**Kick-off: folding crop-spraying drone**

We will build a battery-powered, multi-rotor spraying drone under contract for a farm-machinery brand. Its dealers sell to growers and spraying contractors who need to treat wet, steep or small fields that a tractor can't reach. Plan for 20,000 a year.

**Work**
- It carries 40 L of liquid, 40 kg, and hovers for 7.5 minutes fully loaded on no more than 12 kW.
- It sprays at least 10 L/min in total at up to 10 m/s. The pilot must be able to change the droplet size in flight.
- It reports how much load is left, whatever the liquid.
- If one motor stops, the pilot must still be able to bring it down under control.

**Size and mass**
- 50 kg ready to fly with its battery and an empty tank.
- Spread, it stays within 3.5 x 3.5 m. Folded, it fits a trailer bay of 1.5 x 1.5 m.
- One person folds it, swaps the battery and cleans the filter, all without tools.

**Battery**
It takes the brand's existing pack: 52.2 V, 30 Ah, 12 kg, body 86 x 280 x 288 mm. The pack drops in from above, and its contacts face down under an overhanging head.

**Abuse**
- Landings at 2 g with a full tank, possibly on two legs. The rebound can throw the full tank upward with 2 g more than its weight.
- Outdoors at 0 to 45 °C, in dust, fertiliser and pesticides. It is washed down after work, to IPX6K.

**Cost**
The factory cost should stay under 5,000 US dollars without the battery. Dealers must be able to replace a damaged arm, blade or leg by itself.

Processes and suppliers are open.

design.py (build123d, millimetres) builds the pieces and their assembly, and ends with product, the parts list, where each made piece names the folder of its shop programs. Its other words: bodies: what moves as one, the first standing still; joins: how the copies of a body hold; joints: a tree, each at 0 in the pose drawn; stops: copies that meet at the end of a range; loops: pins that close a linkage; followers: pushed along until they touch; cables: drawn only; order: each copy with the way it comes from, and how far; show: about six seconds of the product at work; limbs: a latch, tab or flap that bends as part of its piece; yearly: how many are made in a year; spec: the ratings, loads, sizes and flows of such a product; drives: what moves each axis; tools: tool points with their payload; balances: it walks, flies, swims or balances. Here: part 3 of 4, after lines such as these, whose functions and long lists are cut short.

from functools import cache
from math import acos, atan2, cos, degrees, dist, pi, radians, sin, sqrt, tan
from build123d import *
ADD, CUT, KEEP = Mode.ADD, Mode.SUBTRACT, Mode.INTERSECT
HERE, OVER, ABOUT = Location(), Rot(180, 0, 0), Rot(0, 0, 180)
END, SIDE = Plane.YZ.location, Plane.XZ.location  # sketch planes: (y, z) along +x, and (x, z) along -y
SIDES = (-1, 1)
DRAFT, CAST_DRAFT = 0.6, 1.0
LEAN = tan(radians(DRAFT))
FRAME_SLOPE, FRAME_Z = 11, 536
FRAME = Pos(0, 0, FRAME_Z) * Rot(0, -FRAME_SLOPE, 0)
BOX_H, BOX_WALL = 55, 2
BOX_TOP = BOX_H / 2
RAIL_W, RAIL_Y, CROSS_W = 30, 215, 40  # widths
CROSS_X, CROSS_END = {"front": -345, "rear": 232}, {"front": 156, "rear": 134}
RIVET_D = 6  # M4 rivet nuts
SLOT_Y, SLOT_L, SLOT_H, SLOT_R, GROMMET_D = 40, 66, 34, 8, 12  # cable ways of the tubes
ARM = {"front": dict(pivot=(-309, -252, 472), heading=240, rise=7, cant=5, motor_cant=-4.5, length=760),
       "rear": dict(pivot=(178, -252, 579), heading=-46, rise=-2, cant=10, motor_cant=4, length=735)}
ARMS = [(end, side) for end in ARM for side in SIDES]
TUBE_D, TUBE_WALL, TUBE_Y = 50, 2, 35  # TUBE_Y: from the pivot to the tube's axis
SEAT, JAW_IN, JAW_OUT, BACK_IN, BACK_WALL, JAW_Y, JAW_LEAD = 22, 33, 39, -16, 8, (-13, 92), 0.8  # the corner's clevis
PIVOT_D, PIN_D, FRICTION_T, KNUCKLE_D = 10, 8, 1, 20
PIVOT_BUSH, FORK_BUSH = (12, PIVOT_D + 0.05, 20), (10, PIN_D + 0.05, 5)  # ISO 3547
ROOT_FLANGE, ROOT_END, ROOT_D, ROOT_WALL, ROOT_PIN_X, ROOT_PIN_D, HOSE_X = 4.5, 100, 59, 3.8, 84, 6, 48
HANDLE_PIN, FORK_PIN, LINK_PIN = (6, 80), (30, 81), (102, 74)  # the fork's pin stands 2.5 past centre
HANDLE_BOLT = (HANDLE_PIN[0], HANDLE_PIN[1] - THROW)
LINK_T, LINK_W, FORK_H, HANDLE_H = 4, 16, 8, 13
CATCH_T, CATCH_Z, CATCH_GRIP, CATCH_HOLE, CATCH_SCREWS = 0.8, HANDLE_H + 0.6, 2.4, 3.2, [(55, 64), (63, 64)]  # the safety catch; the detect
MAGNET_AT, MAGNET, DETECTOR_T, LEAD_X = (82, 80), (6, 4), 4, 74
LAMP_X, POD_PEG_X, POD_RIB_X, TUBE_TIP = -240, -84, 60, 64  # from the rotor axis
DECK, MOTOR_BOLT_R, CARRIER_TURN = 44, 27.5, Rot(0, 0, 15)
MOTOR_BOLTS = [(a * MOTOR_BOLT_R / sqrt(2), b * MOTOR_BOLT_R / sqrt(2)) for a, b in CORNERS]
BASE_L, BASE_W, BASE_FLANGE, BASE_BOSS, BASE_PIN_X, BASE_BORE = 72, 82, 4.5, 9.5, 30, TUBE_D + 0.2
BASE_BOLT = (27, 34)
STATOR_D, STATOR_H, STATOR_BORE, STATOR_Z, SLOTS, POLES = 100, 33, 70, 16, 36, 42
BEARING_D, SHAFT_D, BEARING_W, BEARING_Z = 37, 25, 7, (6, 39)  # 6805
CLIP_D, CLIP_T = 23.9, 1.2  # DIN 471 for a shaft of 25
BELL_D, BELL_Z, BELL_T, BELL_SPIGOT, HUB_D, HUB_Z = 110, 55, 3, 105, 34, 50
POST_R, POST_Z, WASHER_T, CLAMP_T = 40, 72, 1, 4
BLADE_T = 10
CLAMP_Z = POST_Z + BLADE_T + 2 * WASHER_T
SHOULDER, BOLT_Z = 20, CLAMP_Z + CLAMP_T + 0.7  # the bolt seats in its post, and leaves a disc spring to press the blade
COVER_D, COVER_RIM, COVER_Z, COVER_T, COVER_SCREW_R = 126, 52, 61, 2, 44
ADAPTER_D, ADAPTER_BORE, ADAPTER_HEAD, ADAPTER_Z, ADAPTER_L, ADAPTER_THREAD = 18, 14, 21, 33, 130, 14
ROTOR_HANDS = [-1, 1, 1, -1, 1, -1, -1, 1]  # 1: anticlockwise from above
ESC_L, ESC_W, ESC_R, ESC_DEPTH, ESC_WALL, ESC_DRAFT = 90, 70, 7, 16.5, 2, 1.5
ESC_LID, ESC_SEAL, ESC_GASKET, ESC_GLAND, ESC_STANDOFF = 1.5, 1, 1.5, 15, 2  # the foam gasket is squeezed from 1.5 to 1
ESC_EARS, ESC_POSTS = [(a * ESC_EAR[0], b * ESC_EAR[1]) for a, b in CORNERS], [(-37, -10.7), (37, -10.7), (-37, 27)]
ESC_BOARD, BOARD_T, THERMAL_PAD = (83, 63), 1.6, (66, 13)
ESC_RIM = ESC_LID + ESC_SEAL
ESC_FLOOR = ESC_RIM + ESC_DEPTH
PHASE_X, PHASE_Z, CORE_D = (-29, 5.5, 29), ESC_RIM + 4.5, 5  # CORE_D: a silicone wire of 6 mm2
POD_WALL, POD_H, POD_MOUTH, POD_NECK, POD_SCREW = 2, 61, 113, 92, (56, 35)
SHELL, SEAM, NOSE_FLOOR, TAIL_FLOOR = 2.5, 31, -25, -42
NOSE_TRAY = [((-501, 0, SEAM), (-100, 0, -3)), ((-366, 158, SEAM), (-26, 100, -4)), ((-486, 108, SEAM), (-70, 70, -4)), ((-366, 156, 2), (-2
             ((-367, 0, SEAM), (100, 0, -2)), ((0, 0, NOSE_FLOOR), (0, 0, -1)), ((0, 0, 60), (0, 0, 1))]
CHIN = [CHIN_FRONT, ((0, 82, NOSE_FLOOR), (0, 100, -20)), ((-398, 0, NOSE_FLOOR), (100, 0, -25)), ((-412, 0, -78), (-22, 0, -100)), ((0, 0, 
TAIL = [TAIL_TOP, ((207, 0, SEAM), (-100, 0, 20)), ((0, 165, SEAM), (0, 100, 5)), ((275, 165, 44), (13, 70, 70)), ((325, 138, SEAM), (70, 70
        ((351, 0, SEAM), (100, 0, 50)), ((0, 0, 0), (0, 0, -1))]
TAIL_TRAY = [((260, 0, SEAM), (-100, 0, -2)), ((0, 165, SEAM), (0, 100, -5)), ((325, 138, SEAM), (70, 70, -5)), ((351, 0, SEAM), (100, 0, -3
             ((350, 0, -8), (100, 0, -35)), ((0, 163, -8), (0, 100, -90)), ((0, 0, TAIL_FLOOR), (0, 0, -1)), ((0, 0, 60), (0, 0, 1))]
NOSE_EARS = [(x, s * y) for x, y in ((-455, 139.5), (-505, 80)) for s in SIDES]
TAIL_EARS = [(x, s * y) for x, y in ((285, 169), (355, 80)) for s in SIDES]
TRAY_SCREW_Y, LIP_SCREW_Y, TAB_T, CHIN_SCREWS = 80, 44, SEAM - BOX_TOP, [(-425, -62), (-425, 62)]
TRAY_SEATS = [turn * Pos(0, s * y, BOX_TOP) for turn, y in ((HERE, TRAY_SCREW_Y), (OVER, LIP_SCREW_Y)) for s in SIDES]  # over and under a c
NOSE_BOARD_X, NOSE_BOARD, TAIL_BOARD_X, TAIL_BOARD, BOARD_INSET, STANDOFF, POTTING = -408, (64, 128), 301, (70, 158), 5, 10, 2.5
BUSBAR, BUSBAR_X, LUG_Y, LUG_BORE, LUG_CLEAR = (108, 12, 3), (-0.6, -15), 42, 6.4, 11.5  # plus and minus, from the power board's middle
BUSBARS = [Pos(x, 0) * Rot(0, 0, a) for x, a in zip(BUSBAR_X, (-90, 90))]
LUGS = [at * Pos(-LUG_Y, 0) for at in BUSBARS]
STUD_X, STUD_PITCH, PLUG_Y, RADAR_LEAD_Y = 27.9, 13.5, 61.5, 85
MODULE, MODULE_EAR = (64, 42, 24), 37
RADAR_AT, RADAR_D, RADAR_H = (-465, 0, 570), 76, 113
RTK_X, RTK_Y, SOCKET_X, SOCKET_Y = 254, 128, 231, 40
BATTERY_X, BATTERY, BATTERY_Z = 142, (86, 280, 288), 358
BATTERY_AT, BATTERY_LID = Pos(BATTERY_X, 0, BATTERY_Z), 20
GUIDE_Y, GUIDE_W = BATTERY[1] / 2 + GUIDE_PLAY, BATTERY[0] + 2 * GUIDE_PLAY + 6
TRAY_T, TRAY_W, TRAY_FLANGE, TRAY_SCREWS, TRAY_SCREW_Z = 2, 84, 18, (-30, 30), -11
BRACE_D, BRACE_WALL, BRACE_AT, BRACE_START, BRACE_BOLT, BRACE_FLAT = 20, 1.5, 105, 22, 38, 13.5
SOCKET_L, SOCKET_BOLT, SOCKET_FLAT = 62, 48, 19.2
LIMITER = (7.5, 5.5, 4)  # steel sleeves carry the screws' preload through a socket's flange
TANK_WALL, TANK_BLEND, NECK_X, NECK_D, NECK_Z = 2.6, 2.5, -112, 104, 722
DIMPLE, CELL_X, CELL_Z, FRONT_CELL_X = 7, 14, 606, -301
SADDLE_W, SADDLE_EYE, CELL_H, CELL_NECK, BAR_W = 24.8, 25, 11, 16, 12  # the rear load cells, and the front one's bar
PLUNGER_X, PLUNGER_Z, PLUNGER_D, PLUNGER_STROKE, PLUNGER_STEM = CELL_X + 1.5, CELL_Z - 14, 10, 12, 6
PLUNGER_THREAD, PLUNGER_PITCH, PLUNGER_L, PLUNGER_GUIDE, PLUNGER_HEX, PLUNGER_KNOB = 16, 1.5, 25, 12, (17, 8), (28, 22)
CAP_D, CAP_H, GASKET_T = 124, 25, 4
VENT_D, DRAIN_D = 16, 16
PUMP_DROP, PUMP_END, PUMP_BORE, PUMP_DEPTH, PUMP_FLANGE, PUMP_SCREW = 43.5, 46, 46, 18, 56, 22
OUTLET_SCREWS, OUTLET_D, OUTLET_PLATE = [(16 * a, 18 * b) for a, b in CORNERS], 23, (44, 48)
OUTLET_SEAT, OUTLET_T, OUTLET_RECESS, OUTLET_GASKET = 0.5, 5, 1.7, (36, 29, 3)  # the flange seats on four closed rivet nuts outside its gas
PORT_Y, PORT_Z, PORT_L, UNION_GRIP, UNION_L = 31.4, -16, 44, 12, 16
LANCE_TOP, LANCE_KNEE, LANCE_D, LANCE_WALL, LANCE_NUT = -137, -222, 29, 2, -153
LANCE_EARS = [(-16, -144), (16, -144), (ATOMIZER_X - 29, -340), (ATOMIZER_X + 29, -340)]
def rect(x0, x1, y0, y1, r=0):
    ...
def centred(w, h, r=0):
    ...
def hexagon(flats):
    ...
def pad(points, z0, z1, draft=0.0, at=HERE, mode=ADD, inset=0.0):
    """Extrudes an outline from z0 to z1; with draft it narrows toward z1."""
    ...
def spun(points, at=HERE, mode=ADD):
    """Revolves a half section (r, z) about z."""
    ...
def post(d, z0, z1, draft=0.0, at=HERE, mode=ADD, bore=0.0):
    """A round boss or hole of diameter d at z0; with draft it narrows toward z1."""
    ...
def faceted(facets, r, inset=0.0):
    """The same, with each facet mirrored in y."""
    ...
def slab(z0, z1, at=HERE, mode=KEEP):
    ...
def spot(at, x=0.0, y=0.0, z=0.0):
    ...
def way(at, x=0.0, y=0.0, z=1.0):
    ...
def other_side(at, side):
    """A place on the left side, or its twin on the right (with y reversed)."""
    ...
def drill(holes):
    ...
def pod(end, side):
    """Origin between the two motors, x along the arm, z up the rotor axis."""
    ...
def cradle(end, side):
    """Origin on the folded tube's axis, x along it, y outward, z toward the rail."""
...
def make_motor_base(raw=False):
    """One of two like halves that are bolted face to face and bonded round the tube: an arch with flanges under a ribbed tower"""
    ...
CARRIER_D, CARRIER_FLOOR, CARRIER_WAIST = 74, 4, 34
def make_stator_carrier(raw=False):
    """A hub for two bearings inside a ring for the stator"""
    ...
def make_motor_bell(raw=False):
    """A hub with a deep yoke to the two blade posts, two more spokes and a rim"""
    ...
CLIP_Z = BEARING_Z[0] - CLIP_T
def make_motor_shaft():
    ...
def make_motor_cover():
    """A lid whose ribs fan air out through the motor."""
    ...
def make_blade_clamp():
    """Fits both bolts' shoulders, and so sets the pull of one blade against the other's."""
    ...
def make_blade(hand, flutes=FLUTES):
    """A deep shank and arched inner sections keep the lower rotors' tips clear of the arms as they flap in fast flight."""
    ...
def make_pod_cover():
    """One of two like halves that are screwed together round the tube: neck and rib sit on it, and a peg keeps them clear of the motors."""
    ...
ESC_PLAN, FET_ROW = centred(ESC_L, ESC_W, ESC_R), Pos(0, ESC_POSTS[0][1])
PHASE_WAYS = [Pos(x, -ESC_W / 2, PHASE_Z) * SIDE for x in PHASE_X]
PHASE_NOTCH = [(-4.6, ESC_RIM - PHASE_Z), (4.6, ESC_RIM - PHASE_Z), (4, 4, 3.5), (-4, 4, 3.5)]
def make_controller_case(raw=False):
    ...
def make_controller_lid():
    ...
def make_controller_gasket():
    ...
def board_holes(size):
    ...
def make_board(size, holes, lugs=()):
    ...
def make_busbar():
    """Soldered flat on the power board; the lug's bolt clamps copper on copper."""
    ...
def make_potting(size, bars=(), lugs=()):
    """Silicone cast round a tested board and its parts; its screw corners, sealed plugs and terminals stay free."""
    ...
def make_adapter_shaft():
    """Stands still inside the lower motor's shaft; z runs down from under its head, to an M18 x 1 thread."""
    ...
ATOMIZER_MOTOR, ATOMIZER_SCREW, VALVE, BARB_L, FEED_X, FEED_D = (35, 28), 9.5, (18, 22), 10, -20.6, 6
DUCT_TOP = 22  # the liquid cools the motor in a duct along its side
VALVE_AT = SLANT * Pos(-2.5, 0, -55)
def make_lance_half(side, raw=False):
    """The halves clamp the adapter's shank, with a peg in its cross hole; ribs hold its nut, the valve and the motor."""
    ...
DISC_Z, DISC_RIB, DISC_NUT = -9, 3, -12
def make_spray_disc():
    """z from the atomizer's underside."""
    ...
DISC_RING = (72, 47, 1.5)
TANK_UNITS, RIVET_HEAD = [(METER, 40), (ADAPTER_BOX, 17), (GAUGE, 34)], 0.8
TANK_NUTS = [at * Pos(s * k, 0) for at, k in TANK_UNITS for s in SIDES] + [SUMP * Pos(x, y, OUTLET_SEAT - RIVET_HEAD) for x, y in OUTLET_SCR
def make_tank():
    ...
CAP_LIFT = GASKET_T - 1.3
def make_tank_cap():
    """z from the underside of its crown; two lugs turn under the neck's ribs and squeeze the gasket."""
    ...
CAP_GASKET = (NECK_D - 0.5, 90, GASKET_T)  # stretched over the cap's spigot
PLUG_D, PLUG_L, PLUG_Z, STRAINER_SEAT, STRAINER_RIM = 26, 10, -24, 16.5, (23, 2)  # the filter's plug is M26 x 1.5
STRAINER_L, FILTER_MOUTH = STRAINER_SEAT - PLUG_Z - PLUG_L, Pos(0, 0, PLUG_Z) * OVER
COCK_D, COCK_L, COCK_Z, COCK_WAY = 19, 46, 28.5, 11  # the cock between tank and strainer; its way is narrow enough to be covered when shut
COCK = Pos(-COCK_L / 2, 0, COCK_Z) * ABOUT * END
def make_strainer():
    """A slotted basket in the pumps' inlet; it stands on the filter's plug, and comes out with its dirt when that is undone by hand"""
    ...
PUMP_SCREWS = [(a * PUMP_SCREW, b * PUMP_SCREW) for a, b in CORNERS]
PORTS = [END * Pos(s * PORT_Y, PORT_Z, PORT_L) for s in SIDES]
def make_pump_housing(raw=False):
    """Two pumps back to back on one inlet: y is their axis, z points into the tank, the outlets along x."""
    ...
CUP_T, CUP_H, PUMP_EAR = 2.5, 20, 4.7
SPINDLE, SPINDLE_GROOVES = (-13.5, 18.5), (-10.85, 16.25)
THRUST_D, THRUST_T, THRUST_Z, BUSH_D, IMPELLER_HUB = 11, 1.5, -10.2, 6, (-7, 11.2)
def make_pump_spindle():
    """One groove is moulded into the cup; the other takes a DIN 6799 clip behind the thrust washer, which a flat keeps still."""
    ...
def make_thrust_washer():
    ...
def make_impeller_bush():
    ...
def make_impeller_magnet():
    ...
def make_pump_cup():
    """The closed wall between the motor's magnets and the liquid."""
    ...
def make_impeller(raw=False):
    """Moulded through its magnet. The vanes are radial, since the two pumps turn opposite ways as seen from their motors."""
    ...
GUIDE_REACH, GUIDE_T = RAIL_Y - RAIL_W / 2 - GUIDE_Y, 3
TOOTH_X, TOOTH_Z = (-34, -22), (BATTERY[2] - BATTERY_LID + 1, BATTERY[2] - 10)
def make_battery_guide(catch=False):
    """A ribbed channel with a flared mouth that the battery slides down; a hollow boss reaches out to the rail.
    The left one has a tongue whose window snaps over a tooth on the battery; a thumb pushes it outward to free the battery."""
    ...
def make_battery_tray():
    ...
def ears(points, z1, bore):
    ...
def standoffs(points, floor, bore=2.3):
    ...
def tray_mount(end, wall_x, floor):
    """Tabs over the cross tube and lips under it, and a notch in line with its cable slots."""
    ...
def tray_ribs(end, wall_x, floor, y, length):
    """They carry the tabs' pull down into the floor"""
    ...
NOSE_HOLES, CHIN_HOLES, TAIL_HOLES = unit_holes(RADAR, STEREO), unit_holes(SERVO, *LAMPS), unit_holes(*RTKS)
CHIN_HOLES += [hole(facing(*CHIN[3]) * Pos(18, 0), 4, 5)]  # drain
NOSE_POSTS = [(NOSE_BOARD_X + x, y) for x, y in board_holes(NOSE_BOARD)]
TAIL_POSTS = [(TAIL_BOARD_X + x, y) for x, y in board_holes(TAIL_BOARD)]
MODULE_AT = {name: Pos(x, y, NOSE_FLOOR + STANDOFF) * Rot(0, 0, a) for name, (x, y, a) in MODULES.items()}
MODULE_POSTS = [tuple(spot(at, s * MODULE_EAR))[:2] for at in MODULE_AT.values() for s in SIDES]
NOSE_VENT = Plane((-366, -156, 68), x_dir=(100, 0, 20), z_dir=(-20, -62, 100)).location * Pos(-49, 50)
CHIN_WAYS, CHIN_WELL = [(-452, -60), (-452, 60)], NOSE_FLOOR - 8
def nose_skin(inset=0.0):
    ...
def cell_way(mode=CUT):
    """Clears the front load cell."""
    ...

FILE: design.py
def make_nose_cover(raw=False):
    with BuildPart() as p:
        add(nose_skin())
        slab(SEAM, 200)
        ears(NOSE_EARS, SEAM + 3, 3.9)
        add(nose_skin(SHELL), mode=CUT)
        cell_way()
        for s in SIDES:  # blind vents
            pad(centred(80, 18, 5), 1, -1.1, 50, other_side(NOSE_VENT, s), CUT)
        if not raw:
            drill(NOSE_HOLES)
    return p.part


def make_nose_tray():
    with BuildPart() as p:
        add(faceted(NOSE_TRAY, 8))
        slab(-100, SEAM)
        ears(NOSE_EARS, SEAM - 10, 2.8)
        tray_mount("front", NOSE_TRAY[4][0][0], NOSE_FLOOR)
        add(faceted(NOSE_TRAY, 8, SHELL), mode=CUT)
        add(tray_ribs("front", NOSE_TRAY[4][0][0], NOSE_FLOOR, TRAY_SCREW_Y - 11.5, 74))
        standoffs(NOSE_POSTS + MODULE_POSTS, NOSE_FLOOR)
        for points, d in ((CHIN_SCREWS, 3.9), (CHIN_WAYS, 16)):
            for x, y in points:
                post(d, NOSE_FLOOR, NOSE_FLOOR + SHELL, at=Pos(x, y), mode=CUT)
    return p.part


def make_chin(raw=False):
    with BuildPart() as room:
        add(faceted(CHIN, 8, SHELL))
        for x, y in CHIN_SCREWS:
            post(8.4, NOSE_FLOOR + 1, -90, -DRAFT, Pos(x, y), CUT)
    with BuildPart() as p:
        add(faceted(CHIN, 8))
        slab(-100, NOSE_FLOOR)
        add(room.part, mode=CUT)
        for x, y in CHIN_SCREWS:
            post(2.8, NOSE_FLOOR, CHIN_WELL, at=Pos(x, y), mode=CUT)
            post(5, CHIN_WELL, -90, -DRAFT, Pos(x, y), CUT)
        if not raw:
            drill(CHIN_HOLES)
    return p.part


def make_tail_cover(raw=False):
    with BuildPart() as p:
        add(faceted(TAIL, 6))
        slab(SEAM, 200)
        ears(TAIL_EARS, SEAM + 3, 3.9)
        add(faceted(TAIL, 6, SHELL), mode=CUT)
        pad(rect(190, SOCKET_X + 17, -34, 34, 3), SEAM, 90, -3, mode=CUT)  # the battery's socket stands here
        if not raw:
            drill(TAIL_HOLES)
    return p.part


def make_tail_tray():
    with BuildPart() as p:
        add(faceted(TAIL_TRAY, 6))
        slab(-100, SEAM)
        ears(TAIL_EARS, SEAM - 10, 2.8)
        tray_mount("rear", TAIL_TRAY[0][0][0], TAIL_FLOOR)
        add(faceted(TAIL_TRAY, 6, SHELL), mode=CUT)
        add(tray_ribs("rear", TAIL_TRAY[0][0][0], TAIL_FLOOR, TRAY_SCREW_Y + 10.5, 66))
        standoffs(TAIL_POSTS, TAIL_FLOOR)
        for y, d in ((-REAR_RADAR[1], 3.4), (REAR_RADAR[1], 3.4), (RADAR_LEAD_Y, 7)):
            post(d, 0, -SHELL, at=REAR_RADAR[0] * Pos(0, y), mode=CUT)
        for s in SIDES:  # drains
            post(4, 0, -SHELL, at=REAR_RADAR[0] * Pos(23, s * 108), mode=CUT)
    return p.part


# ---- Bought parts ----
HEADS = {"ISO4762": {3: (5.5, 3), 4: (7, 4), 5: (8.5, 5), 6: (10, 6)}, "ISO7380": {3: (5.7, 1.65), 4: (7.6, 2.2), 5: (9.5, 2.75), 6: (10.5, 3.3)},
         "TAPPING": {2.9: (5.5, 2.4), 3.5: (6.6, 2.9)}}
NUTS = {3: (5.5, 2.4, 4), 4: (7, 3.2, 5), 5: (8, 4.7, 6.2), 6: (10, 5.2, 7), 10: (16, 8.4, 11.4), 16: (22, 5, 5), 18: (24, 6, 6)}


@cache
def make_screw(kind, d, length):
    across, high = HEADS[kind][d]
    with BuildPart() as p:
        tip = [(0.1 * d, -length), (d / 2, 0.8 * d - length)] if kind == "TAPPING" else [(0.38 * d, -length), (d / 2, 0.12 * d - length)]
        crown = [(across / 2, 0.9 * high), (0.45 * across, high)] if kind == "ISO4762" else [(across / 2, 0.2 * high), (0.42 * across, 0.65 * high), (0.25 * across, high)]
        spun([(0, -length), *tip, (d / 2, 0), (across / 2, 0), *crown, (0, high)])
        pad(hexagon(0.6 * d), high, 0.45 * high, mode=CUT)
    return p.part


@cache
def make_nut(d):
    flats, body, high = NUTS[d]
    with BuildPart() as p:
        pad(hexagon(flats), 0, body)
        post(0.9 * flats, 0, high)
        post(d, 0, high, mode=CUT)
    return p.part


def make_rivet_nut():
    with BuildPart() as p:
        spun([(2, RIVET_HEAD), (4.5, RIVET_HEAD), (4.5, 0), (3.04, 0), (3.04, -4), (2.9, -13), (0, -13), (0, -11), (2, -11)])
    return p.part


def make_flush_rivet_nut():
    r = RIVET_D / 2
    with BuildPart() as p:
        spun([(2, 0), (r + 0.5, 0), (r + 0.02, -0.48), (r + 0.02, -3.5), (r - 0.1, -10), (2, -10)])
    return p.part


def make_disc_spring(d, bore, t, high):
    with BuildPart() as p:
        spun([(d / 2, 0), (d / 2, t), (bore / 2, high), (bore / 2, high - t)])
    return p.part


def make_e_clip():
    with BuildPart() as p:
        post(7, 0, 0.6, bore=3.2)
        pad([(0, -1.35), (1.2, -1.35), (4, -2), (4, 2), (1.2, 1.35), (0, 1.35)], 0, 0.6, mode=CUT)
    return p.part


def make_grommet():
    r = GROMMET_D / 2
    with BuildPart() as p:
        spun([(3.2, 2), (r + 2.5, 2, 1), (r + 2.5, 0), (r, 0), (r, -BOX_WALL), (r + 0.7, -BOX_WALL), (r - 0.5, -4.5), (3.2, -4.5)])
    return p.part


def make_slot_grommet():
    slot = centred(SLOT_L, SLOT_H, SLOT_R)
    with BuildPart() as p:
        for z0, z1, lip in ((1.2, 0, 2.5), (0, -BOX_WALL, 0), (-BOX_WALL, -3.5, 0.6)):
            pad(slot, z0, z1, inset=-lip)
        pad(slot, 2, -4, inset=1.5, mode=CUT)
    return p.part


GLAND_WAYS = [(-3.2, -1.4, CORE_D), (3.2, -1.4, CORE_D), (0, 4, 3)]  # plus, minus, signals


def make_lid_grommet():
    r = ESC_GLAND / 2
    with BuildPart() as p:
        spun([(0, -1.5), (r + 1.2, -1.5), (r + 1.2, 0), (r, 0), (r, ESC_LID), (r + 0.7, ESC_LID), (r - 0.3, ESC_LID + 2), (0, ESC_LID + 2)])
        for x, y, d in GLAND_WAYS:
            post(d, -2, 5, at=Pos(x, y), mode=CUT)
    return p.part


def make_phase_grommet():
    """It stays on its wire, and slides into the case's notch."""
    with BuildPart() as p:
        pad(PHASE_NOTCH, 0, -ESC_WALL - 0.4, inset=-0.3)
        for z0, z1 in ((0, 1), (-ESC_WALL - 0.4, -ESC_WALL - 1.4)):
            pad(rect(-5.5, 5.5, PHASE_NOTCH[0][1], 5.2), z0, z1)
        post(CORE_D, -5, 2, mode=CUT)
    return p.part


def make_limiter():
    d, bore, length = LIMITER
    with BuildPart() as p:
        post(d + 0.04, 0, -length, bore=bore)
        post(12, 0, 1, bore=bore)
    return p.part


def make_cable_bush():
    r = ADAPTER_BORE / 2
    with BuildPart() as p:
        spun([(r - 0.4, -6), (r + 0.02, -6), (r + 0.02, 0), (ADAPTER_HEAD / 2, 0), (ADAPTER_HEAD / 2, 2.5), (r - 0.4, 2.5, 2)])
    return p.part


LUG_T, LUG_REACH, LUG_H = 3, 15, 24


def make_cable_lug():
    with BuildPart() as p:
        pad(rect(-7, LUG_REACH, -6, 6, 3), 0, LUG_T)
        post(13, 0, LUG_H, at=Pos(LUG_REACH, 0))
        post(10, 6, LUG_H, at=Pos(LUG_REACH, 0), mode=CUT)
        post(6.4, 0, LUG_T, mode=CUT)
    return p.part

def make_hose_union():
    with BuildPart() as p:
        spun([(0, -UNION_GRIP), (4, -UNION_GRIP), (4, 0), (6.8, 0), (6.8, UNION_L, 1), (0, UNION_L)])
        pad(hexagon(14), 0, 7)
        post(5.5, -UNION_GRIP, 3, mode=CUT)
        post(8, 3, UNION_L, mode=CUT)
    return p.part


def make_pin(d, length):
    with BuildPart() as p:
        post(d, 0, length)
        chamfer(p.edges().filter_by(GeomType.CIRCLE), 0.1 * d)
    return p.part


def make_pivot_bolt():
    with BuildPart() as p:
        pad(hexagon(16), 0, 6.4)
        post(PIVOT_D - 0.04, 0, -76)
        post(PIVOT_D, -76, -90)
    return p.part


def make_blade_bolt():
    with BuildPart() as p:
        spun([(0, 5), (8, 5, 1), (8, 0), (4.98, 0), (4.98, -SHOULDER), (4, -SHOULDER), (4, -SHOULDER - 13), (0, -SHOULDER - 13)])
        pad(hexagon(5), 5, 1.5, mode=CUT)
    return p.part


def make_stator():
    with BuildPart() as p:
        with BuildSketch(Plane.XY.offset(STATOR_Z)):
            Circle(STATOR_D / 2)
            with PolarLocations(45, SLOTS, 180 / SLOTS):
                Rectangle(11, 1.4, mode=CUT)
            Circle(STATOR_BORE / 2 + 0.03, mode=CUT)
        extrude(amount=STATOR_H)
        with BuildSketch(Plane.XY.offset(STATOR_Z - 4)):  # coils
            with PolarLocations(44, SLOTS):
                Rectangle(8, 5)
        extrude(amount=STATOR_H + 8)
    return p.part


def make_magnet_ring():
    with BuildPart() as p:
        post(BELL_D, STATOR_Z - 3, BELL_Z, bore=BELL_SPIGOT)
        with BuildSketch(Plane.XY.offset(STATOR_Z)):
            with PolarLocations(STATOR_D / 2 + 1.8, POLES):
                Rectangle(2.6, 6.2)
        extrude(amount=STATOR_H)
    return p.part


def make_circlip():
    with BuildPart() as p:
        post(28.6, 0, CLIP_T, bore=CLIP_D)
        pad(rect(0, 20, -1.5, 1.5), 0, CLIP_T, mode=CUT)
    return p.part


def make_radio_aerial():
    """z runs down from its mouth."""
    with BuildPart() as p:
        spun([(9, 0), (12, 0, 1), (11.5, 27), (6.5, 108, 5), (0, 108), (0, 26), (9, 26)])
    return p.part


def make_atomizer_motor():
    """Its cooling duct has a barb for the feed tube above, and a spout over the disc below."""
    r, top = FEED_D / 2, DUCT_TOP + BARB_L
    with BuildPart() as p:
        post(ATOMIZER_MOTOR[0], LANCE_WALL, LANCE_WALL + ATOMIZER_MOTOR[1])
        pad(rect(FEED_X, -15, -2, 2), LANCE_WALL, DUCT_TOP)
        spun([(0, -1), (r, -1), (r, DUCT_TOP), (r - 0.5, DUCT_TOP), (r - 0.5, top), (0, top)], Pos(FEED_X, 0))
        post(4.4, -1, top, at=Pos(FEED_X, 0), mode=CUT)
        post(4.1, 0, 20, mode=CUT)
        unit_taps(ATOMIZER_SCREW)
    return p.part


def make_valve():
    """In line, with a barb for the hose above and one for the feed tube below."""
    d, h = VALVE
    with BuildPart() as p:
        spun([(2, -BARB_L), (2.5, -BARB_L), (2.5, 0), (d / 2, 0), (d / 2, h), (3, h), (3, h + BARB_L), (2, h + BARB_L)])
    return p.part


def make_atomizer_shaft():
    with BuildPart() as p:
        post(4, DISC_NUT, 19.9)
        pad(rect(1.6, 3, -3, 3), -1, -14, mode=CUT)
        post(3, DISC_NUT, DISC_NUT - 5)
    return p.part


def make_pump_motor():
    with BuildPart() as p:
        pad(centred(PUMP_FLANGE, PUMP_FLANGE, 5), 0, PUMP_EAR)
        spun([(0, 0), (24, 0), (24, 56, 6), (0, 56)])
        post(38, 0, 23, mode=CUT)
        post(6.1, 0, 45, mode=CUT)
        for x, y in PUMP_SCREWS:
            post(3.2, 0, PUMP_EAR, at=Pos(x, y), mode=CUT)
    return p.part


def make_pump_rotor():
    with BuildPart() as p:
        spun([(13.3, 0.5), (18, 0.5), (18, 22), (3, 22), (3, 44.9), (0, 44.9), (0, 19), (13.3, 19)])
    return p.part


def make_cap_vent():
    r = VENT_D / 2
    with BuildPart() as p:
        spun([(5, -8), (r, -8), (r, 3), (13, 3), (13, 8, 1.5), (0, 8), (0, 6.2), (5, 6.2)])
        for a in (0, 60, 120):  # air comes in under its hood
            pad(centred(30, 4), 4, 6, at=Rot(0, 0, a), mode=CUT)
    return p.part


def make_drain_cock():
    r = DRAIN_D / 2
    with BuildPart() as p:
        spun([(5, -4), (r + 0.03, -4), (r + 0.03, 0), (12, 0), (12, 3), (9, 3), (9, 8), (0, 8), (0, 0), (5, 0)])
        pad(centred(24, 4, 1.5), 4, 13)
    return p.part


def make_filter_plug():
    with BuildPart() as p:
        post(PLUG_D, 0, -PLUG_L)
        post(PLUG_D + 6, 0, 3)
        pad(centred(PLUG_D + 4, 5, 2), 3, 12)
    return p.part


def make_filter_cock():
    """z points out of the pump housing. Its way runs along y, and a quarter turn of its wing shuts the tank off from the strainer."""
    r = COCK_D / 2 - 0.1
    tip = r - COCK_L * LEAN
    with BuildPart() as p:
        spun([(0, -COCK_L - 3), (tip - 0.6, -COCK_L - 3), (tip + 0.6, -COCK_L), (tip, -COCK_L), (r, 0), (12, 0), (12, 3), (0, 3)])
        pad(centred(5, 24, 2), 3, 18)
        post(COCK_WAY, -12, 12, at=Pos(0, 0, -COCK_L / 2) * SIDE, mode=CUT)
        post(13, -COCK_L - 4, 12 - COCK_L, mode=CUT)
        for size in ((2, 30), (30, 2)):  # leaves four fingers, which snap in behind the barrel
            pad(centred(*size), -COCK_L - 4, 12 - COCK_L, mode=CUT)
    return p.part


UNIT_TAP = 6.5


def unit_taps(k):
    for s in SIDES:
        post(3, 0, UNIT_TAP, at=Pos(0, s * k), mode=CUT)


RADAR_FOOT = 18


def make_radar_base():
    with BuildPart() as p:
        post(RADAR_D, 0, RADAR_FOOT)
        unit_taps(RADAR[1])
    return p.part


def make_radome():
    with BuildPart() as p:
        spun([(0, RADAR_FOOT), (RADAR_D / 2, RADAR_FOOT), (RADAR_D / 2 - 2, RADAR_H, 8), (0, RADAR_H)])
    return p.part


def make_rear_radar():
    with BuildPart() as p:
        pad(centred(64, 190, 16), 0, 36, 14)
        fillet(p.edges().group_by(Axis.Z)[-1], 6)
        unit_taps(REAR_RADAR[1])
    return p.part


def make_stereo_camera():
    with BuildPart() as p:
        pad(centred(26, 150, 10), 0, 12, 8)
        for s in SIDES:
            spun([(0, 11), (9, 11), (8.5, 16), (6, 16), (5, 14), (0, 15)], Pos(0, s * 60))
        unit_taps(STEREO[1])
    return p.part


def make_lamp():
    with BuildPart() as p:
        pad(centred(24, 34, 8), 0, 12, 5)
        pad(centred(16, 26, 5), 12, 10.5, 30, mode=CUT)
        unit_taps(LAMPS[0][1])
    return p.part


def make_rtk_aerial():
    with BuildPart() as p:
        spun([(0, 0), (19, 0), (18, 32, 4), (0, 32)])
        unit_taps(RTKS[0][1])
    return p.part


def make_camera_servo():
    with BuildPart() as p:
        pad([(-13, 0), (13, 0), (12, 41, 11), (-12, 41, 11)], -25, 25, at=SIDE)
        pad(rect(-20, 20, 8, 50), -17.2, 17.2, at=SIDE, mode=CUT)
        post(6.1, -22, 22, at=SIDE * Pos(0, 30), mode=CUT)
        unit_taps(SERVO[1])
    return p.part


def make_camera():
    with BuildPart() as p:
        pad(rect(-17, 17, -17, 44, 16), -17, 17, at=SIDE)
        fillet(p.edges().filter_by(Plane.XZ), 5)
        post(6, -21.9, 21.9, at=SIDE)
        spun([(0, 38), (9, 38), (9, 46), (7, 46), (6, 44.5), (0, 45.5)])
    return p.part


def make_eared_box(size, ear, bore):
    """A sealed module on a plate with two screw holes."""
    with BuildPart() as p:
        pad(centred(size[0], size[1], 4), 0, size[2])
        chamfer(p.edges().group_by(Axis.Z)[-1], 2)
        pad(centred(2 * ear + 10, 12, 4), 0, 3)
        for s in SIDES:
            post(bore, 0, 3, at=Pos(s * ear, 0), mode=CUT)
    return p.part


def make_flow_meter():
    with BuildPart() as p:
        add(make_eared_box((68, 96, 32), TANK_UNITS[0][1], 4.5))
        for s in SIDES:
            post(16, -52, 52, at=END * Pos(s * PORT_Y, 16))
    return p.part


def make_level_gauge():
    with BuildPart() as p:
        add(make_eared_box((56, 50, 17), TANK_UNITS[2][1], 4.5))
        post(16, 0, -30)
        post(OUTLET_GASKET[0] + 1, 0, OUTLET_SEAT + OUTLET_RECESS - RIVET_HEAD, bore=OUTLET_GASKET[1] - 1.5, mode=CUT)  # its gasket is squeezed from 3 to 2.2
    return p.part


def make_rear_load_cell():
    high, eye = spot(FRAME.inverse(), CELL_X, 0, CELL_Z - 6).Z - BOX_TOP, Pos(EYE_ENDS[0]) * SIDE
    with BuildPart() as p:
        add(make_eared_box((24, 24, CELL_H), REAR_CELL_SCREW, 4.5))
        post(CELL_NECK, CELL_H, high)
        saddle = [(-22, -4), (23, -4), (23, 5.78, 8), (-22, 5.78, 8)]  # fills the crown of the tank's notch, and so locates the tank
        pad(saddle, -SADDLE_W / 2, SADDLE_W / 2, at=Pos(0, 0, high) * Rot(0, FRAME_SLOPE, 0) * SIDE)
        post(SADDLE_EYE, 0, SADDLE_W, at=eye)
        post(PLUNGER_THREAD, 0, SADDLE_W, at=eye, mode=CUT)
    return p.part


def make_tank_plunger():
    flats, high = PLUNGER_HEX
    with BuildPart() as p:
        post(PLUNGER_THREAD, 0, -PLUNGER_L)
        chamfer(p.edges().sort_by(Axis.Z)[0], 1)
        pad(hexagon(flats), 0, high)
        post(PLUNGER_D, -PLUNGER_L, PLUNGER_GUIDE + PLUNGER_STROKE - PLUNGER_L, mode=CUT)
        post(PLUNGER_STEM, -PLUNGER_L, high, mode=CUT)
    return p.part


def make_tank_plunger_pin():
    """Its spring keeps it in the tank's pocket; pulled by its knob and given a quarter turn, it stays out."""
    (across, high), seat, tip = PLUNGER_KNOB, PLUNGER_HEX[1], -PLUNGER_L - PLUNGER_STROKE
    with BuildPart() as p:
        post(PLUNGER_D - 0.06, tip, PLUNGER_GUIDE - PLUNGER_L)
        chamfer(p.edges().sort_by(Axis.Z)[0], 1)
        post(PLUNGER_STEM - 0.1, -PLUNGER_L, seat)
        spun([(0, seat), (10, seat), (10, seat + high - 12, 4), (across / 2, seat + high - 7, 2), (across / 2, seat + high, 4), (0, seat + high)])
    return p.part


def make_front_load_cell():
    reach = FRONT_CELL_X - CROSS_X["front"] - 8
    with BuildPart() as p:
        pad(centred(16, 2 * CELL_SCREW + 12, 3), 0, 3)
        pad(rect(-8, reach + BAR_W / 2, -10, 10, 2), 0, 5.5)
        pad([(-60, 3), (-10, 0), (10, 0), (60, 3), (60, 7.7), (0, 6.51), (-60, 7.7)], reach - BAR_W / 2, reach + BAR_W / 2, at=END)  # spreads the load along the ledge
        for s in SIDES:
            post(4.5, 0, 3, at=Pos(0, s * CELL_SCREW), mode=CUT)
    return p.part


SOCKET = FRAME * Pos(SOCKET_X, 0, BOX_TOP)
CONTACTS = Pos(215, 0, 636)  # where the battery's head meets the socket
CONTACT_BLADES = [(0, 12)] + [(s * y, 18) for s in SIDES for y in (8, 13, 18)]  # place and width: data, and three blades for each pole
CONTACT_PINS = [Pos(0, s * 24.5) for s in SIDES]


def make_battery_socket():
    """Its insert floats, and two pins lead it into the battery's head."""
    level = SOCKET.inverse() * CONTACTS
    with BuildPart() as p:
        pad(centred(30, 64, 3), 0, 50)
        slab(-1.5, -80, level)
        pad(centred(14, 2 * SOCKET_Y + 12, 4), 0, 3)
        for y, width in CONTACT_BLADES:
            pad(centred(width, 2), -2.5, 12, at=level * Pos(0, y))
            pad(centred(width, 2), 12, 13.5, 25, level * Pos(0, y))
        for at in CONTACT_PINS:
            spun([(0, -2.5), (2.2, -2.5), (2.2, 14), (0.6, 17), (0, 17)], level * at)
        for s in SIDES:
            post(4.5, 0, 3, at=Pos(0, s * SOCKET_Y), mode=CUT)
    return p.part


def make_battery():
    x, y, z = BATTERY
    with BuildPart() as p:
        pad(centred(x, y, 6), 10, z - BATTERY_LID)
        pad(centred(x, y, 6), 10, 0, 30)  # lead-in
        for s in SIDES:
            for k in range(-4, 5):  # cooling channels
                pad(centred(6, 12), 20, z - 50, at=Pos(s * x / 2, 26 * k), mode=CUT)
    return p.part


def make_battery_head():
    x, y, z = BATTERY
    contacts = BATTERY_AT.inverse() * CONTACTS
    with BuildPart() as p:
        pad(centred(x, y, 6), z - BATTERY_LID, z)
        chamfer(p.edges().group_by(Axis.Z)[-1], 4)
        pad(rect(-45, 15, -30, 30, 5), 0, 20, 5, contacts)
        pad([(-70, z - 1), (-58, z - 1), (-50, z + 18, 5), (50, z + 18, 5), (58, z - 1), (70, z - 1), (58, z + 27, 10), (-58, z + 27, 10)], -2, 18, at=END)  # handle
        post(14, z, z + 1.5, at=Pos(-22, 0))  # power button
        pad([(1 - y / 2, TOOTH_Z[0]), (-y / 2, TOOTH_Z[0]), (-GUIDE_Y - GUIDE_T, TOOTH_Z[1] - 2), (-GUIDE_Y - GUIDE_T, TOOTH_Z[1]), (1 - y / 2, TOOTH_Z[1])], *TOOTH_X, at=END)
        for across, width in CONTACT_BLADES:
            pad(centred(width + 0.4, 2), 0, 15, at=contacts * Pos(0, across), mode=CUT)
        for at in CONTACT_PINS:
            post(4.5, 0, 18, at=contacts * at, mode=CUT)
    return p.part


# ---- Where the copies go ----
def each(frames, *places):
    return [frame * at for frame in frames for at in places]


def unit_screws(*units):
    return [FRAME * at * Pos(0, s * k, -SHELL) * OVER for at, k in units for s in SIDES]


def worded(end, side):
    return f"{end} {'left' if side < 0 else 'right'}"


LEG_JOINTS = TEES + [leg_socket(*a) * Pos(0, 0, -SOCKET_BOLT) for a in ARMS]
UPRIGHT = [HERE if way(h).Z > 0 else OVER for h in HINGES]
LINK_ANGLE = degrees(atan2(LINK_PIN[1] - FORK_PIN[1], LINK_PIN[0] - FORK_PIN[0]))
ADAPTERS = each(PODS, Pos(0, 0, -ADAPTER_Z) * OVER)
PUMPS = each([PUMP], *PUMP_ENDS)
CAP = Pos(NECK_X, 0, NECK_Z + CAP_LIFT)
CRADLE_NUTS = [at for a in ARMS for at in cradle_nuts(*a)]
CELL_NUTS = each(REAR_CELLS, *[Pos(s * REAR_CELL_SCREW, 0) for s in SIDES]) + [FRONT_CELL * Pos(0, s * CELL_SCREW) for s in SIDES]
SOCKET_NUTS = [SOCKET * Pos(0, s * SOCKET_Y) for s in SIDES]
TRAY_NUTS = [FRAME * Pos(CROSS_X[end], 0) * at for seats in (TRAY_SEATS[:2], TRAY_SEATS[2:]) for end in ARM for at in seats]
LIMITERS = [FRAME * at * Pos(0, 0, -BOX_H - LIMITER[2]) * OVER for a in ARMS for at in frame_bolts(*a)]
POWER_BOARD, DISTRIBUTION_BOARD = FRAME * Pos(TAIL_BOARD_X, 0, TAIL_FLOOR + STANDOFF), FRAME * Pos(NOSE_BOARD_X, 0, NOSE_FLOOR + STANDOFF)
TERMINALS = [POWER_BOARD * at * Pos(0, 0, BOARD_T) for at in LUGS]
LUG_WASHER = (12, 6.4, 1.6)
BLADE_NAME = {1: "Blade CCW", -1: "Blade CW"}
PLACES = {
    "Side rail": [FRAME * Pos(0, s * RAIL_Y) for s in SIDES],
    **{f"Cross tube {end}": [FRAME * Pos(CROSS_X[end], 0)] for end in ARM},
    **{f"Corner {worded(*a)}": [FRAME] for a in ARMS},
    "Frame screw": [FRAME * at for a in ARMS for at in rail_screws(*a) + frame_bolts(*a)],
    "Leg socket sleeve": LIMITERS, "Leg socket screw": each(LIMITERS, Pos(0, 0, 1)),
    **{f"Arm cradle {worded(*a)}": [cradle(*a)] for a in ARMS},
    "Frame rivet nut": CRADLE_NUTS + CELL_NUTS + SOCKET_NUTS + TRAY_NUTS,
    "Rail grommet": each(REAR_CELLS, Pos(0, 0, -BOX_H) * OVER),
    "Slot grommet": [FRAME * Pos(CROSS_X[end], s * SLOT_Y) * (HERE if end == "rear" else ABOUT) * Pos(CROSS_W / 2, 0) * END for end, s in ARMS],
    "Cradle screw": each(CRADLE_NUTS, Pos(0, 0, 4)),
    "Skid left": [skid(-1)], "Skid right": [skid(1)],
    **{f"Leg {end}": [knee(end, s) for s in SIDES] for end in ARM},
    **{f"Brace {end}": [brace(end)] for end in ARM},
    **{f"Leg socket {worded(*a)}": [leg_socket(*a)] for a in ARMS},
    "Brace clamp": TEES, "Brace clamp back": TEES,
    "Brace bolt": each(TEES, TEE_BOLT * Pos(0, 0, BRACE_FLAT)),
    "Brace nut": each(TEES, TEE_BOLT * OVER * Pos(0, 0, BRACE_FLAT)),
    "Leg bolt": each(LEG_JOINTS, Pos(SOCKET_FLAT, 0) * END),
    "Leg nut": each(LEG_JOINTS, Pos(-SOCKET_FLAT, 0) * END * OVER),
    "Arm root": HINGES, "Latch handle": HINGES,
    "Latch catch": each(HINGES, Pos(0, 0, CATCH_Z)), "Catch screw": each(HINGES, *[Pos(x, y, CATCH_Z + CATCH_T) for x, y in CATCH_SCREWS]),
    "Arm detector": each(HINGES, Pos(0, 0, -CATCH_Z - DETECTOR_T)), "Handle magnet": each(HINGES, Pos(*MAGNET_AT, -HANDLE_H)),
    "Detector screw": each(HINGES, *[Pos(x, y, -CATCH_Z - DETECTOR_T) * OVER for x, y in CATCH_SCREWS]),
    "Pivot bush": each(HINGES, *[turn * Pos(0, 0, KNUCKLE - PIVOT_BUSH[2]) for turn in (HERE, OVER)]),
    "Fork bush": each(HINGES, *[Pos(*FORK_PIN) * turn * Pos(0, 0, FORK_H - FORK_BUSH[2]) for turn in (HERE, OVER)]),
    "Hose bush": each(HINGES[2:], HOSE_HOLE * Pos(0, 0, 22)), "Lead bush": each(HINGES, LEAD_HOLE * Pos(0, 0, 22)),
    "Friction plate": each(HINGES, *[turn * Pos(0, 0, -JAW_IN) for turn in (HERE, OVER)]),
    "Pivot bolt": [h * up * Pos(0, 0, JAW_OUT) for h, up in zip(HINGES, UPRIGHT)],
    "Pivot nut": [h * up * OVER * Pos(0, 0, JAW_OUT) for h, up in zip(HINGES, UPRIGHT)],
    "Latch eccentric": each(HINGES, Pos(*HANDLE_PIN)),
    "Handle bolt": [h * Pos(*HANDLE_BOLT) * up * Pos(0, 0, JAW_OUT) for h, up in zip(HINGES, UPRIGHT)],
    "Handle nut": [h * Pos(*HANDLE_BOLT) * up * OVER * Pos(0, 0, JAW_OUT) for h, up in zip(HINGES, UPRIGHT)],
    "Handle sleeve": each(HINGES, Pos(HANDLE_TIP - GRIP_L, sum(HANDLE_WEB) / 2)),
    "Latch link": each(HINGES, Pos(*FORK_PIN, -LINK_T / 2) * Rot(0, 0, LINK_ANGLE)),
    "Fork pin": each(HINGES, Pos(*FORK_PIN, -FORK_H)),
    "Link pin": each(HINGES, Pos(*LINK_PIN, -CATCH_Z - CATCH_GRIP)),
    "Root pin": each(HINGES, *[Pos(ROOT_PIN_X, TUBE_Y) * turn * Pos(0, 0, 20) for turn in (HERE, OVER)]),
    **{f"Arm tube {worded(*a)}": [pod(*a)] for a in ARMS},
    "Arm sleeve": each(PODS, Pos(LAMP_X + 7, 0) * END),
    "Arm lamp red": each(PODS[:2], Pos(LAMP_X - 7, 0) * END), "Arm lamp green": each(PODS[2:], Pos(LAMP_X - 7, 0) * END),
    "Motor base": HALVES, "Pod cover": HALVES,
    "Base pin": each(HALVES, Pos(BASE_PIN_X, 0, 21)),
    "Base bolt": each(HALVES, *[Pos(s * BASE_BOLT[0], s * BASE_BOLT[1], BASE_BOSS) for s in SIDES]),
    "Pod screw": each(HALVES, *[Pos(s * POD_SCREW[0], s * POD_SCREW[1], 3) for s in SIDES]),
    "Controller case": ESCS, "Controller lid": ESCS,
    "Controller gasket": each(ESCS, Pos(0, 0, ESC_LID + (ESC_SEAL - ESC_GASKET) / 2)),
    "Lid grommet": ESCS, "Phase grommet": each(ESCS, *PHASE_WAYS),
    "Controller board": each(ESCS, Pos(0, 0, ESC_FLOOR - ESC_STANDOFF) * OVER),
    "Thermal pad": each(ESCS, FET_ROW * Pos(0, 0, ESC_FLOOR - ESC_STANDOFF)),
    "Controller board screw": each(ESCS, *[Pos(x, y, ESC_FLOOR - ESC_STANDOFF - BOARD_T) * OVER for x, y in ESC_POSTS]),
    "Controller screw": each(ESCS, *[Pos(x, y, ESC_RIM + 3) for x, y in ESC_EARS]),
    "Stator carrier": each(MOTORS, CARRIER_TURN), "Motor stator": MOTORS,
    "Motor screw": each(MOTORS, *[CARRIER_TURN * Pos(x, y, CARRIER_FLOOR) for x, y in MOTOR_BOLTS]),
    "Bearing outer ring": each(MOTORS, *[Pos(0, 0, z) for z in BEARING_Z]),
    "Bearing inner ring": each(MOTORS, *[Pos(0, 0, z) for z in BEARING_Z]),
    "Motor bell": ROTORS, "Motor magnet ring": ROTORS, "Motor shaft": ROTORS, "Motor cover": ROTORS,
    "Circlip": each(ROTORS, Pos(0, 0, CLIP_Z)),
    "Motor cover screw": each(ROTORS, *[Pos(0, s * COVER_SCREW_R, COVER_Z + COVER_T) for s in SIDES]),
    "Blade clamp": each(ROTORS, Pos(0, 0, CLAMP_Z)),
    "Blade washer": each(POSTS, HERE, Pos(0, 0, WASHER_T + BLADE_T)),
    "Blade spring": each(POSTS, Pos(0, 0, CLAMP_Z + CLAMP_T - POST_Z)),
    "Blade bolt": each(POSTS, Pos(0, 0, BOLT_Z - POST_Z)),
    **{name: [at for k, at in enumerate(BLADES) if ROTOR_HANDS[k // 2] == hand] for hand, name in BLADE_NAME.items()},
    "Adapter shaft": ADAPTERS, "Cable bush": each(ADAPTERS, Pos(0, 0, -3) * OVER),
    "Radio aerial": each(ADAPTERS[:2], Pos(0, 0, ADAPTER_L - 26)),
    "Lance nut": each(PODS[2:], Pos(0, 0, LANCE_NUT) * OVER * Rot(0, 0, 30)),
    "Lance left": PODS[2:], "Lance right": PODS[2:],
    "Lance screw": each(PODS[2:], *[SIDE * Pos(x, z, 3) for x, z in LANCE_EARS]),
    "Atomizer motor": ATOMIZERS, "Atomizer motor shaft": ATOMIZERS, "Spray disc": ATOMIZERS,
    "Atomizer screw": each(ATOMIZERS, *[Pos(0, s * ATOMIZER_SCREW) * OVER for s in SIDES]),
    "Spray disc ring": each(ATOMIZERS, Pos(0, 0, DISC_Z + DISC_RIB)),
    "Spray disc nut": each(ATOMIZERS, Pos(0, 0, DISC_NUT) * OVER),
    "Solenoid valve": each(PODS[2:], VALVE_AT),
    "Tank": [HERE], "Tank cap": [CAP], "Cap vent": [CAP], "Vent nut": [CAP * OVER], "Cap gasket": [CAP * Pos(0, 0, -GASKET_T)],
    "Outlet gasket": each([SUMP, GAUGE], Pos(0, 0, -0.5)), "Drain cock": [DRAIN],
    "Strainer": [PUMP * Pos(0, 0, STRAINER_SEAT) * OVER], "Filter plug": [PUMP * FILTER_MOUTH], "Filter cock": [PUMP * COCK],
    "Outlet screw": [SUMP * Pos(x, y, OUTLET_SEAT + OUTLET_T - 12 * LEAN) for x, y in OUTLET_SCREWS],
    "Pump housing": [PUMP], "Pump cup": PUMPS, "Pump spindle": PUMPS, "Impeller": PUMPS, "Impeller magnet": PUMPS,
    "Impeller bush": PUMPS, "Thrust washer": each(PUMPS, Pos(0, 0, THRUST_Z)),
    "Impeller clip": each(PUMPS, Pos(0, 0, SPINDLE_GROOVES[0])),
    "Hose union": each([PUMP], *PORTS),
    "Pump O-ring": each(PUMPS, Pos(0, 0, -0.75)),
    "Pump motor": each(PUMPS, Pos(0, 0, CUP_T)), "Pump motor rotor": each(PUMPS, Pos(0, 0, CUP_T)),
    "Pump screw": each(PUMPS, *[Pos(x, y, CUP_T + PUMP_EAR) for x, y in PUMP_SCREWS]),
    **{name: [at * Pos(0, 0, RIVET_HEAD)] for name, (at, _) in zip(("Flow meter", "Spray adapter", "Level gauge"), TANK_UNITS)},
    "Tank rivet nut": TANK_NUTS,
    "Tank screw": [at * Pos(s * k, 0, RIVET_HEAD + 3) for at, k in TANK_UNITS for s in SIDES],
    "Load cell rear": REAR_CELLS, "Load cell front": [FRONT_CELL],
    "Load cell screw": each(CELL_NUTS, Pos(0, 0, 3)),
    "Tank plunger": PLUNGERS, "Tank plunger pin": PLUNGERS,
    "Battery guide left": [guide(-1)], "Battery guide right": [guide(1)], "Battery tray": [BATTERY_AT],
    "Battery tray screw": [guide(s) * Pos(x, TRAY_SCREW_Z, GUIDE_T) for s in SIDES for x in TRAY_SCREWS],
    "Battery tray nut": [guide(s) * Pos(x, TRAY_SCREW_Z, -TRAY_T) * OVER for s in SIDES for x in TRAY_SCREWS],
    "Guide bolt": [at for s in SIDES for at in guide_bolts(s)],
    "Guide nut": [at * Pos(0, 0, -RAIL_W - 4) * OVER for s in SIDES for at in guide_bolts(s)],
    "Battery": [BATTERY_AT], "Battery head": [BATTERY_AT], "Battery socket": [SOCKET],
    "Socket screw": each(SOCKET_NUTS, Pos(0, 0, 3)),
    "Busbar": [POWER_BOARD * at * Pos(0, 0, BOARD_T) for at in BUSBARS], "Lug bolt": each(TERMINALS, OVER),
    **{name: each(TERMINALS, Pos(0, 0, BUSBAR[2] + z)) for name, z in (("Cable lug", 0), ("Lug washer", LUG_T), ("Lug nut", LUG_T + LUG_WASHER[2]))},
    "Nose cover": [FRAME], "Nose tray": [FRAME], "Chin": [FRAME], "Tail cover": [FRAME], "Tail tray": [FRAME],
    "Tray screw": each(TRAY_NUTS, Pos(0, 0, SEAM - BOX_TOP)),
    "Shell screw": [FRAME * Pos(x, y, SEAM + 3) for x, y in NOSE_EARS + TAIL_EARS],
    "Chin screw": [FRAME * Pos(x, y, NOSE_FLOOR + SHELL) for x, y in CHIN_SCREWS],
    "Distribution board": [DISTRIBUTION_BOARD], "Distribution board potting": [DISTRIBUTION_BOARD],
    "Power board": [POWER_BOARD], "Power board potting": [POWER_BOARD],
    "Board screw": [FRAME * Pos(x, y, floor + STANDOFF + BOARD_T) for posts, floor in ((NOSE_POSTS, NOSE_FLOOR), (TAIL_POSTS, TAIL_FLOOR)) for x, y in posts],
    **{name: [FRAME * at] for name, at in MODULE_AT.items()},
    "Module screw": [FRAME * Pos(x, y, NOSE_FLOOR + STANDOFF + 3) for x, y in MODULE_POSTS],
    "Radar base": [FRAME * RADAR[0]], "Radome": [FRAME * RADAR[0]], "Stereo camera": [FRAME * STEREO[0]], "Rear radar": [FRAME * REAR_RADAR[0]],
    "Camera servo": [FRAME * SERVO[0]], "Camera": [CAMERA], "Spotlight": [FRAME * at for at, _ in LAMPS], "RTK aerial": [FRAME * at for at, _ in RTKS],
    "Unit screw": unit_screws(RADAR, STEREO, SERVO, *LAMPS, *RTKS, REAR_RADAR),
}


def copies(name, piece):
    return [at * piece for at in PLACES[name]]


def every(*names):
    return [f"{name}-{k + 1}" for name in names for k in range(len(PLACES[name]))]


def share(k, of, *names):
    """The copies of these pieces that belong to the k-th of several like groups."""
    return [copy for name in names for n in [len(PLACES[name]) // of] for copy in every(name)[k * n:(k + 1) * n]]


def blade(k):
    hands = [ROTOR_HANDS[j // 2] for j in range(k + 1)]
    return f"{BLADE_NAME[hands[-1]]}-{hands.count(hands[-1])}"


def make_thermal_pad():
    with BuildPart() as p:
        pad(centred(*THERMAL_PAD), 0, 1.25)
    return p.part

def make_arm_detector():
    """It rides on the arm's root, so it meets the handle's magnet only when the arm is home and the handle is shut."""
    (x0, y0), (x, y) = CATCH_SCREWS[0], MAGNET_AT
    with BuildPart() as p:
        pad([(x0 - 4, y0 - 2.6, 1), (x + 6, y0 - 2.6, 2), (x + 6, y + 5, 4), (x - 6, y + 5, 4), (x0 - 4, y0 + 5, 3)], 0, DETECTOR_T)
        for x, y in CATCH_SCREWS:
            post(CATCH_HOLE, 0, DETECTOR_T, at=Pos(x, y), mode=CUT)
    return p.part


def make_o_ring():
    with BuildPart() as p:
        Torus(PUMP_BORE / 2 + 1, 1)
    return p.part


if __name__ == "__main__":
    assembly = Compound(children=[
        *copies("Side rail", make_side_rail()),  # Side rail
        *copies("Cross tube front", make_cross_tube("front")),  # Cross tube front
        *copies("Cross tube rear", make_cross_tube("rear")),  # Cross tube rear
        *copies("Corner front left", make_corner("front", -1)),  # Corner front left
        *copies("Corner front right", make_corner("front", 1)),  # Corner front right
        *copies("Corner rear left", make_corner("rear", -1)),  # Corner rear left
        *copies("Corner rear right", make_corner("rear", 1)),  # Corner rear right
        *copies("Arm cradle front left", make_arm_cradle("front", -1)),  # Arm cradle front left
        *copies("Arm cradle front right", make_arm_cradle("front", 1)),  # Arm cradle front right
        *copies("Arm cradle rear left", make_arm_cradle("rear", -1)),  # Arm cradle rear left
        *copies("Arm cradle rear right", make_arm_cradle("rear", 1)),  # Arm cradle rear right
        *copies("Skid left", make_skid(-1)),  # Skid left
        *copies("Skid right", make_skid(1)),  # Skid right
        *copies("Leg front", make_leg("front")),  # Leg front
        *copies("Leg rear", make_leg("rear")),  # Leg rear
        *copies("Brace front", make_brace("front")),  # Brace front
        *copies("Brace rear", make_brace("rear")),  # Brace rear
        *copies("Brace clamp", make_brace_clamp(1)),  # Brace clamp
        *copies("Brace clamp back", make_brace_clamp(-1)),  # Brace clamp back
        *copies("Leg socket front left", make_leg_socket("front", -1)),  # Leg socket front left
        *copies("Leg socket front right", make_leg_socket("front", 1)),  # Leg socket front right
        *copies("Leg socket rear left", make_leg_socket("rear", -1)),  # Leg socket rear left
        *copies("Leg socket rear right", make_leg_socket("rear", 1)),  # Leg socket rear right
        *copies("Arm root", make_arm_root()),  # Arm root
        *copies("Friction plate", make_friction_plate()),  # Friction plate
        *copies("Latch handle", make_latch_handle()),  # Latch handle
        *copies("Handle sleeve", make_handle_sleeve()),  # Handle sleeve
        *copies("Latch link", make_latch_link()),  # Latch link
        *copies("Latch catch", make_latch_catch()),  # Latch catch
        *copies("Arm sleeve", make_ring(*ARM_SLEEVE)),  # Arm sleeve
        *copies("Motor base", make_motor_base()),  # Motor base
        *copies("Pod cover", make_pod_cover()),  # Pod cover
        *copies("Controller case", make_controller_case()),  # Controller case
        *copies("Controller lid", make_controller_lid()),  # Controller lid
        *copies("Controller gasket", make_controller_gasket()),  # Controller gasket
        *copies("Controller board", make_board(ESC_BOARD, [(x, -y) for x, y in ESC_POSTS])),  # Controller board
        *copies("Stator carrier", make_stator_carrier()),  # Stator carrier
        *copies("Motor bell", make_motor_bell()),  # Motor bell
        *copies("Motor shaft", make_motor_shaft()),  # Motor shaft
        *copies("Motor cover", make_motor_cover()),  # Motor cover
        *copies("Blade clamp", make_blade_clamp()),  # Blade clamp
        *copies("Blade washer", make_ring(*BLADE_WASHER)),  # Blade washer
        *copies("Blade CCW", make_blade(1)),  # Blade CCW
        *copies("Blade CW", make_blade(-1)),  # Blade CW
        *copies("Adapter shaft", make_adapter_shaft()),  # Adapter shaft
        *copies("Lance left", make_lance_half(-1)),  # Lance left
        *copies("Lance right", make_lance_half(1)),  # Lance right
        *copies("Spray disc", make_spray_disc()),  # Spray disc
        *copies("Spray disc ring", make_ring(*DISC_RING)),  # Spray disc ring
        *copies("Tank", make_tank()),  # Tank
        *copies("Tank cap", make_tank_cap()),  # Tank cap
        *copies("Cap gasket", make_ring(*CAP_GASKET)),  # Cap gasket
        *copies("Outlet gasket", make_ring(*OUTLET_GASKET)),  # Outlet gasket
        *copies("Strainer", make_strainer()),  # Strainer
        *copies("Pump housing", make_pump_housing()),  # Pump housing
        *copies("Pump cup", make_pump_cup()),  # Pump cup
        *copies("Impeller", make_impeller()),  # Impeller
        *copies("Battery guide left", make_battery_guide(catch=True)),  # Battery guide left
        *copies("Battery guide right", make_battery_guide()),  # Battery guide right
        *copies("Battery tray", make_battery_tray()),  # Battery tray
        *copies("Nose cover", make_nose_cover()),  # Nose cover
        *copies("Nose tray", make_nose_tray()),  # Nose tray
        *copies("Chin", make_chin()),  # Chin
        *copies("Tail cover", make_tail_cover()),  # Tail cover
        *copies("Tail tray", make_tail_tray()),  # Tail tray
        *copies("Distribution board", make_board(NOSE_BOARD, board_holes(NOSE_BOARD))),  # Distribution board
        *copies("Power board", make_board(TAIL_BOARD, board_holes(TAIL_BOARD), LUGS)),  # Power board
        *copies("Busbar", make_busbar()),  # Busbar
        *copies("Latch eccentric", make_latch_eccentric()),  # Latch eccentric
        *copies("Arm tube front left", make_arm_tube("front", -1)),  # Arm tube front left
        *copies("Arm tube front right", make_arm_tube("front", 1)),  # Arm tube front right
        *copies("Arm tube rear left", make_arm_tube("rear", -1)),  # Arm tube rear left
        *copies("Arm tube rear right", make_arm_tube("rear", 1)),  # Arm tube rear right
        *copies("Arm detector", make_arm_detector()),  # Arm detector
        *copies("Handle magnet", make_pin(*MAGNET)),  # Handle magnet
        *copies("Arm lamp red", make_ring(57, TUBE_D + 0.2, 14)),  # Arm lamp red
        *copies("Arm lamp green", make_ring(57, TUBE_D + 0.2, 14)),  # Arm lamp green
        *copies("Motor stator", make_stator()),  # Motor stator
        *copies("Motor magnet ring", make_magnet_ring()),  # Motor magnet ring
        *copies("Bearing outer ring", make_ring(BEARING_D, 29.2, BEARING_W)),  # Bearing outer ring
        *copies("Bearing inner ring", make_ring(28.8, SHAFT_D, BEARING_W)),  # Bearing inner ring
        *copies("Thermal pad", make_thermal_pad()),  # Thermal pad
        *copies("Power board potting", make_potting(TAIL_BOARD, BUSBARS, LUGS)),  # Power board potting
        *copies("Distribution board potting", make_potting(NOSE_BOARD)),  # Distribution board potting
        *copies("Circlip", make_circlip()),  # Circlip
        *copies("Blade bolt", make_blade_bolt()),  # Blade bolt
        *copies("Pivot bolt", make_pivot_bolt()),  # Pivot bolt
        *copies("Radio aerial", make_radio_aerial()),  # Radio aerial
        *copies("Lance nut", make_nut(18)),  # Lance nut
        *copies("Atomizer motor", make_atomizer_motor()),  # Atomizer motor
        *copies("Atomizer motor shaft", make_atomizer_shaft()),  # Atomizer motor shaft
        *copies("Solenoid valve", make_valve()),  # Solenoid valve
        *copies("Tank rivet nut", make_rivet_nut()),  # Tank rivet nut
        *copies("Cap vent", make_cap_vent()),  # Cap vent
        *copies("Drain cock", make_drain_cock()),  # Drain cock
        *copies("Filter plug", make_filter_plug()),  # Filter plug
        *copies("Filter cock", make_filter_cock()),  # Filter cock
        *copies("Impeller magnet", make_impeller_magnet()),  # Impeller magnet
        *copies("Impeller bush", make_impeller_bush()),  # Impeller bush
        *copies("Thrust washer", make_thrust_washer()),  # Thrust washer
        *copies("Pump motor", make_pump_motor()),  # Pump motor
        *copies("Pump motor rotor", make_pump_rotor()),  # Pump motor rotor
        *copies("Pump O-ring", make_o_ring()),  # Pump O-ring
        *copies("Flow meter", make_flow_meter()),  # Flow meter
        *copies("Spray adapter", make_eared_box((24, 48, 26), TANK_UNITS[1][1], 4.5)),  # Spray adapter
        *copies("Level gauge", make_level_gauge()),  # Level gauge
        *copies("Load cell rear", make_rear_load_cell()),  # Load cell rear
        *copies("Load cell front", make_front_load_cell()),  # Load cell front
        *copies("Tank plunger", make_tank_plunger()),  # Tank plunger
        *copies("Tank plunger pin", make_tank_plunger_pin()),  # Tank plunger pin
        *copies("Battery", make_battery()),  # Battery
        *copies("Battery head", make_battery_head()),  # Battery head
        *copies("Battery socket", make_battery_socket()),  # Battery socket
        *copies("Flight module", make_eared_box(MODULE, MODULE_EAR, 3.2)),  # Flight module
        *copies("Radio module", make_eared_box(MODULE, MODULE_EAR, 3.2)),  # Radio module
        *copies("Spray module", make_eared_box(MODULE, MODULE_EAR, 3.2)),  # Spray module
        *copies("Radar base", make_radar_base()),  # Radar base
        *copies("Radome", make_radome()),  # Radome
        *copies("Rear radar", make_rear_radar()),  # Rear radar
        *copies("Stereo camera", make_stereo_camera()),  # Stereo camera
        *copies("Camera servo", make_camera_servo()),  # Camera servo
        *copies("Camera", make_camera()),  # Camera
        *copies("Spotlight", make_lamp()),  # Spotlight
        *copies("RTK aerial", make_rtk_aerial()),  # RTK aerial
        *copies("Pump spindle", make_pump_spindle()),  # Pump spindle
        *copies("Fork pin", make_pin(PIN_D, 2 * FORK_H)),  # Fork pin
        *copies("Fork bush", make_ring(*FORK_BUSH)),  # Fork bush
        *copies("Pivot bush", make_ring(*PIVOT_BUSH)),  # Pivot bush
        *copies("Link pin", make_pin(PIN_D, 2 * (CATCH_Z + CATCH_GRIP))),  # Link pin
        *copies("Root pin", make_pin(ROOT_PIN_D, 10)),  # Root pin
        *copies("Base pin", make_pin(4, 12)),  # Base pin
        *copies("Frame rivet nut", make_flush_rivet_nut()),  # Frame rivet nut
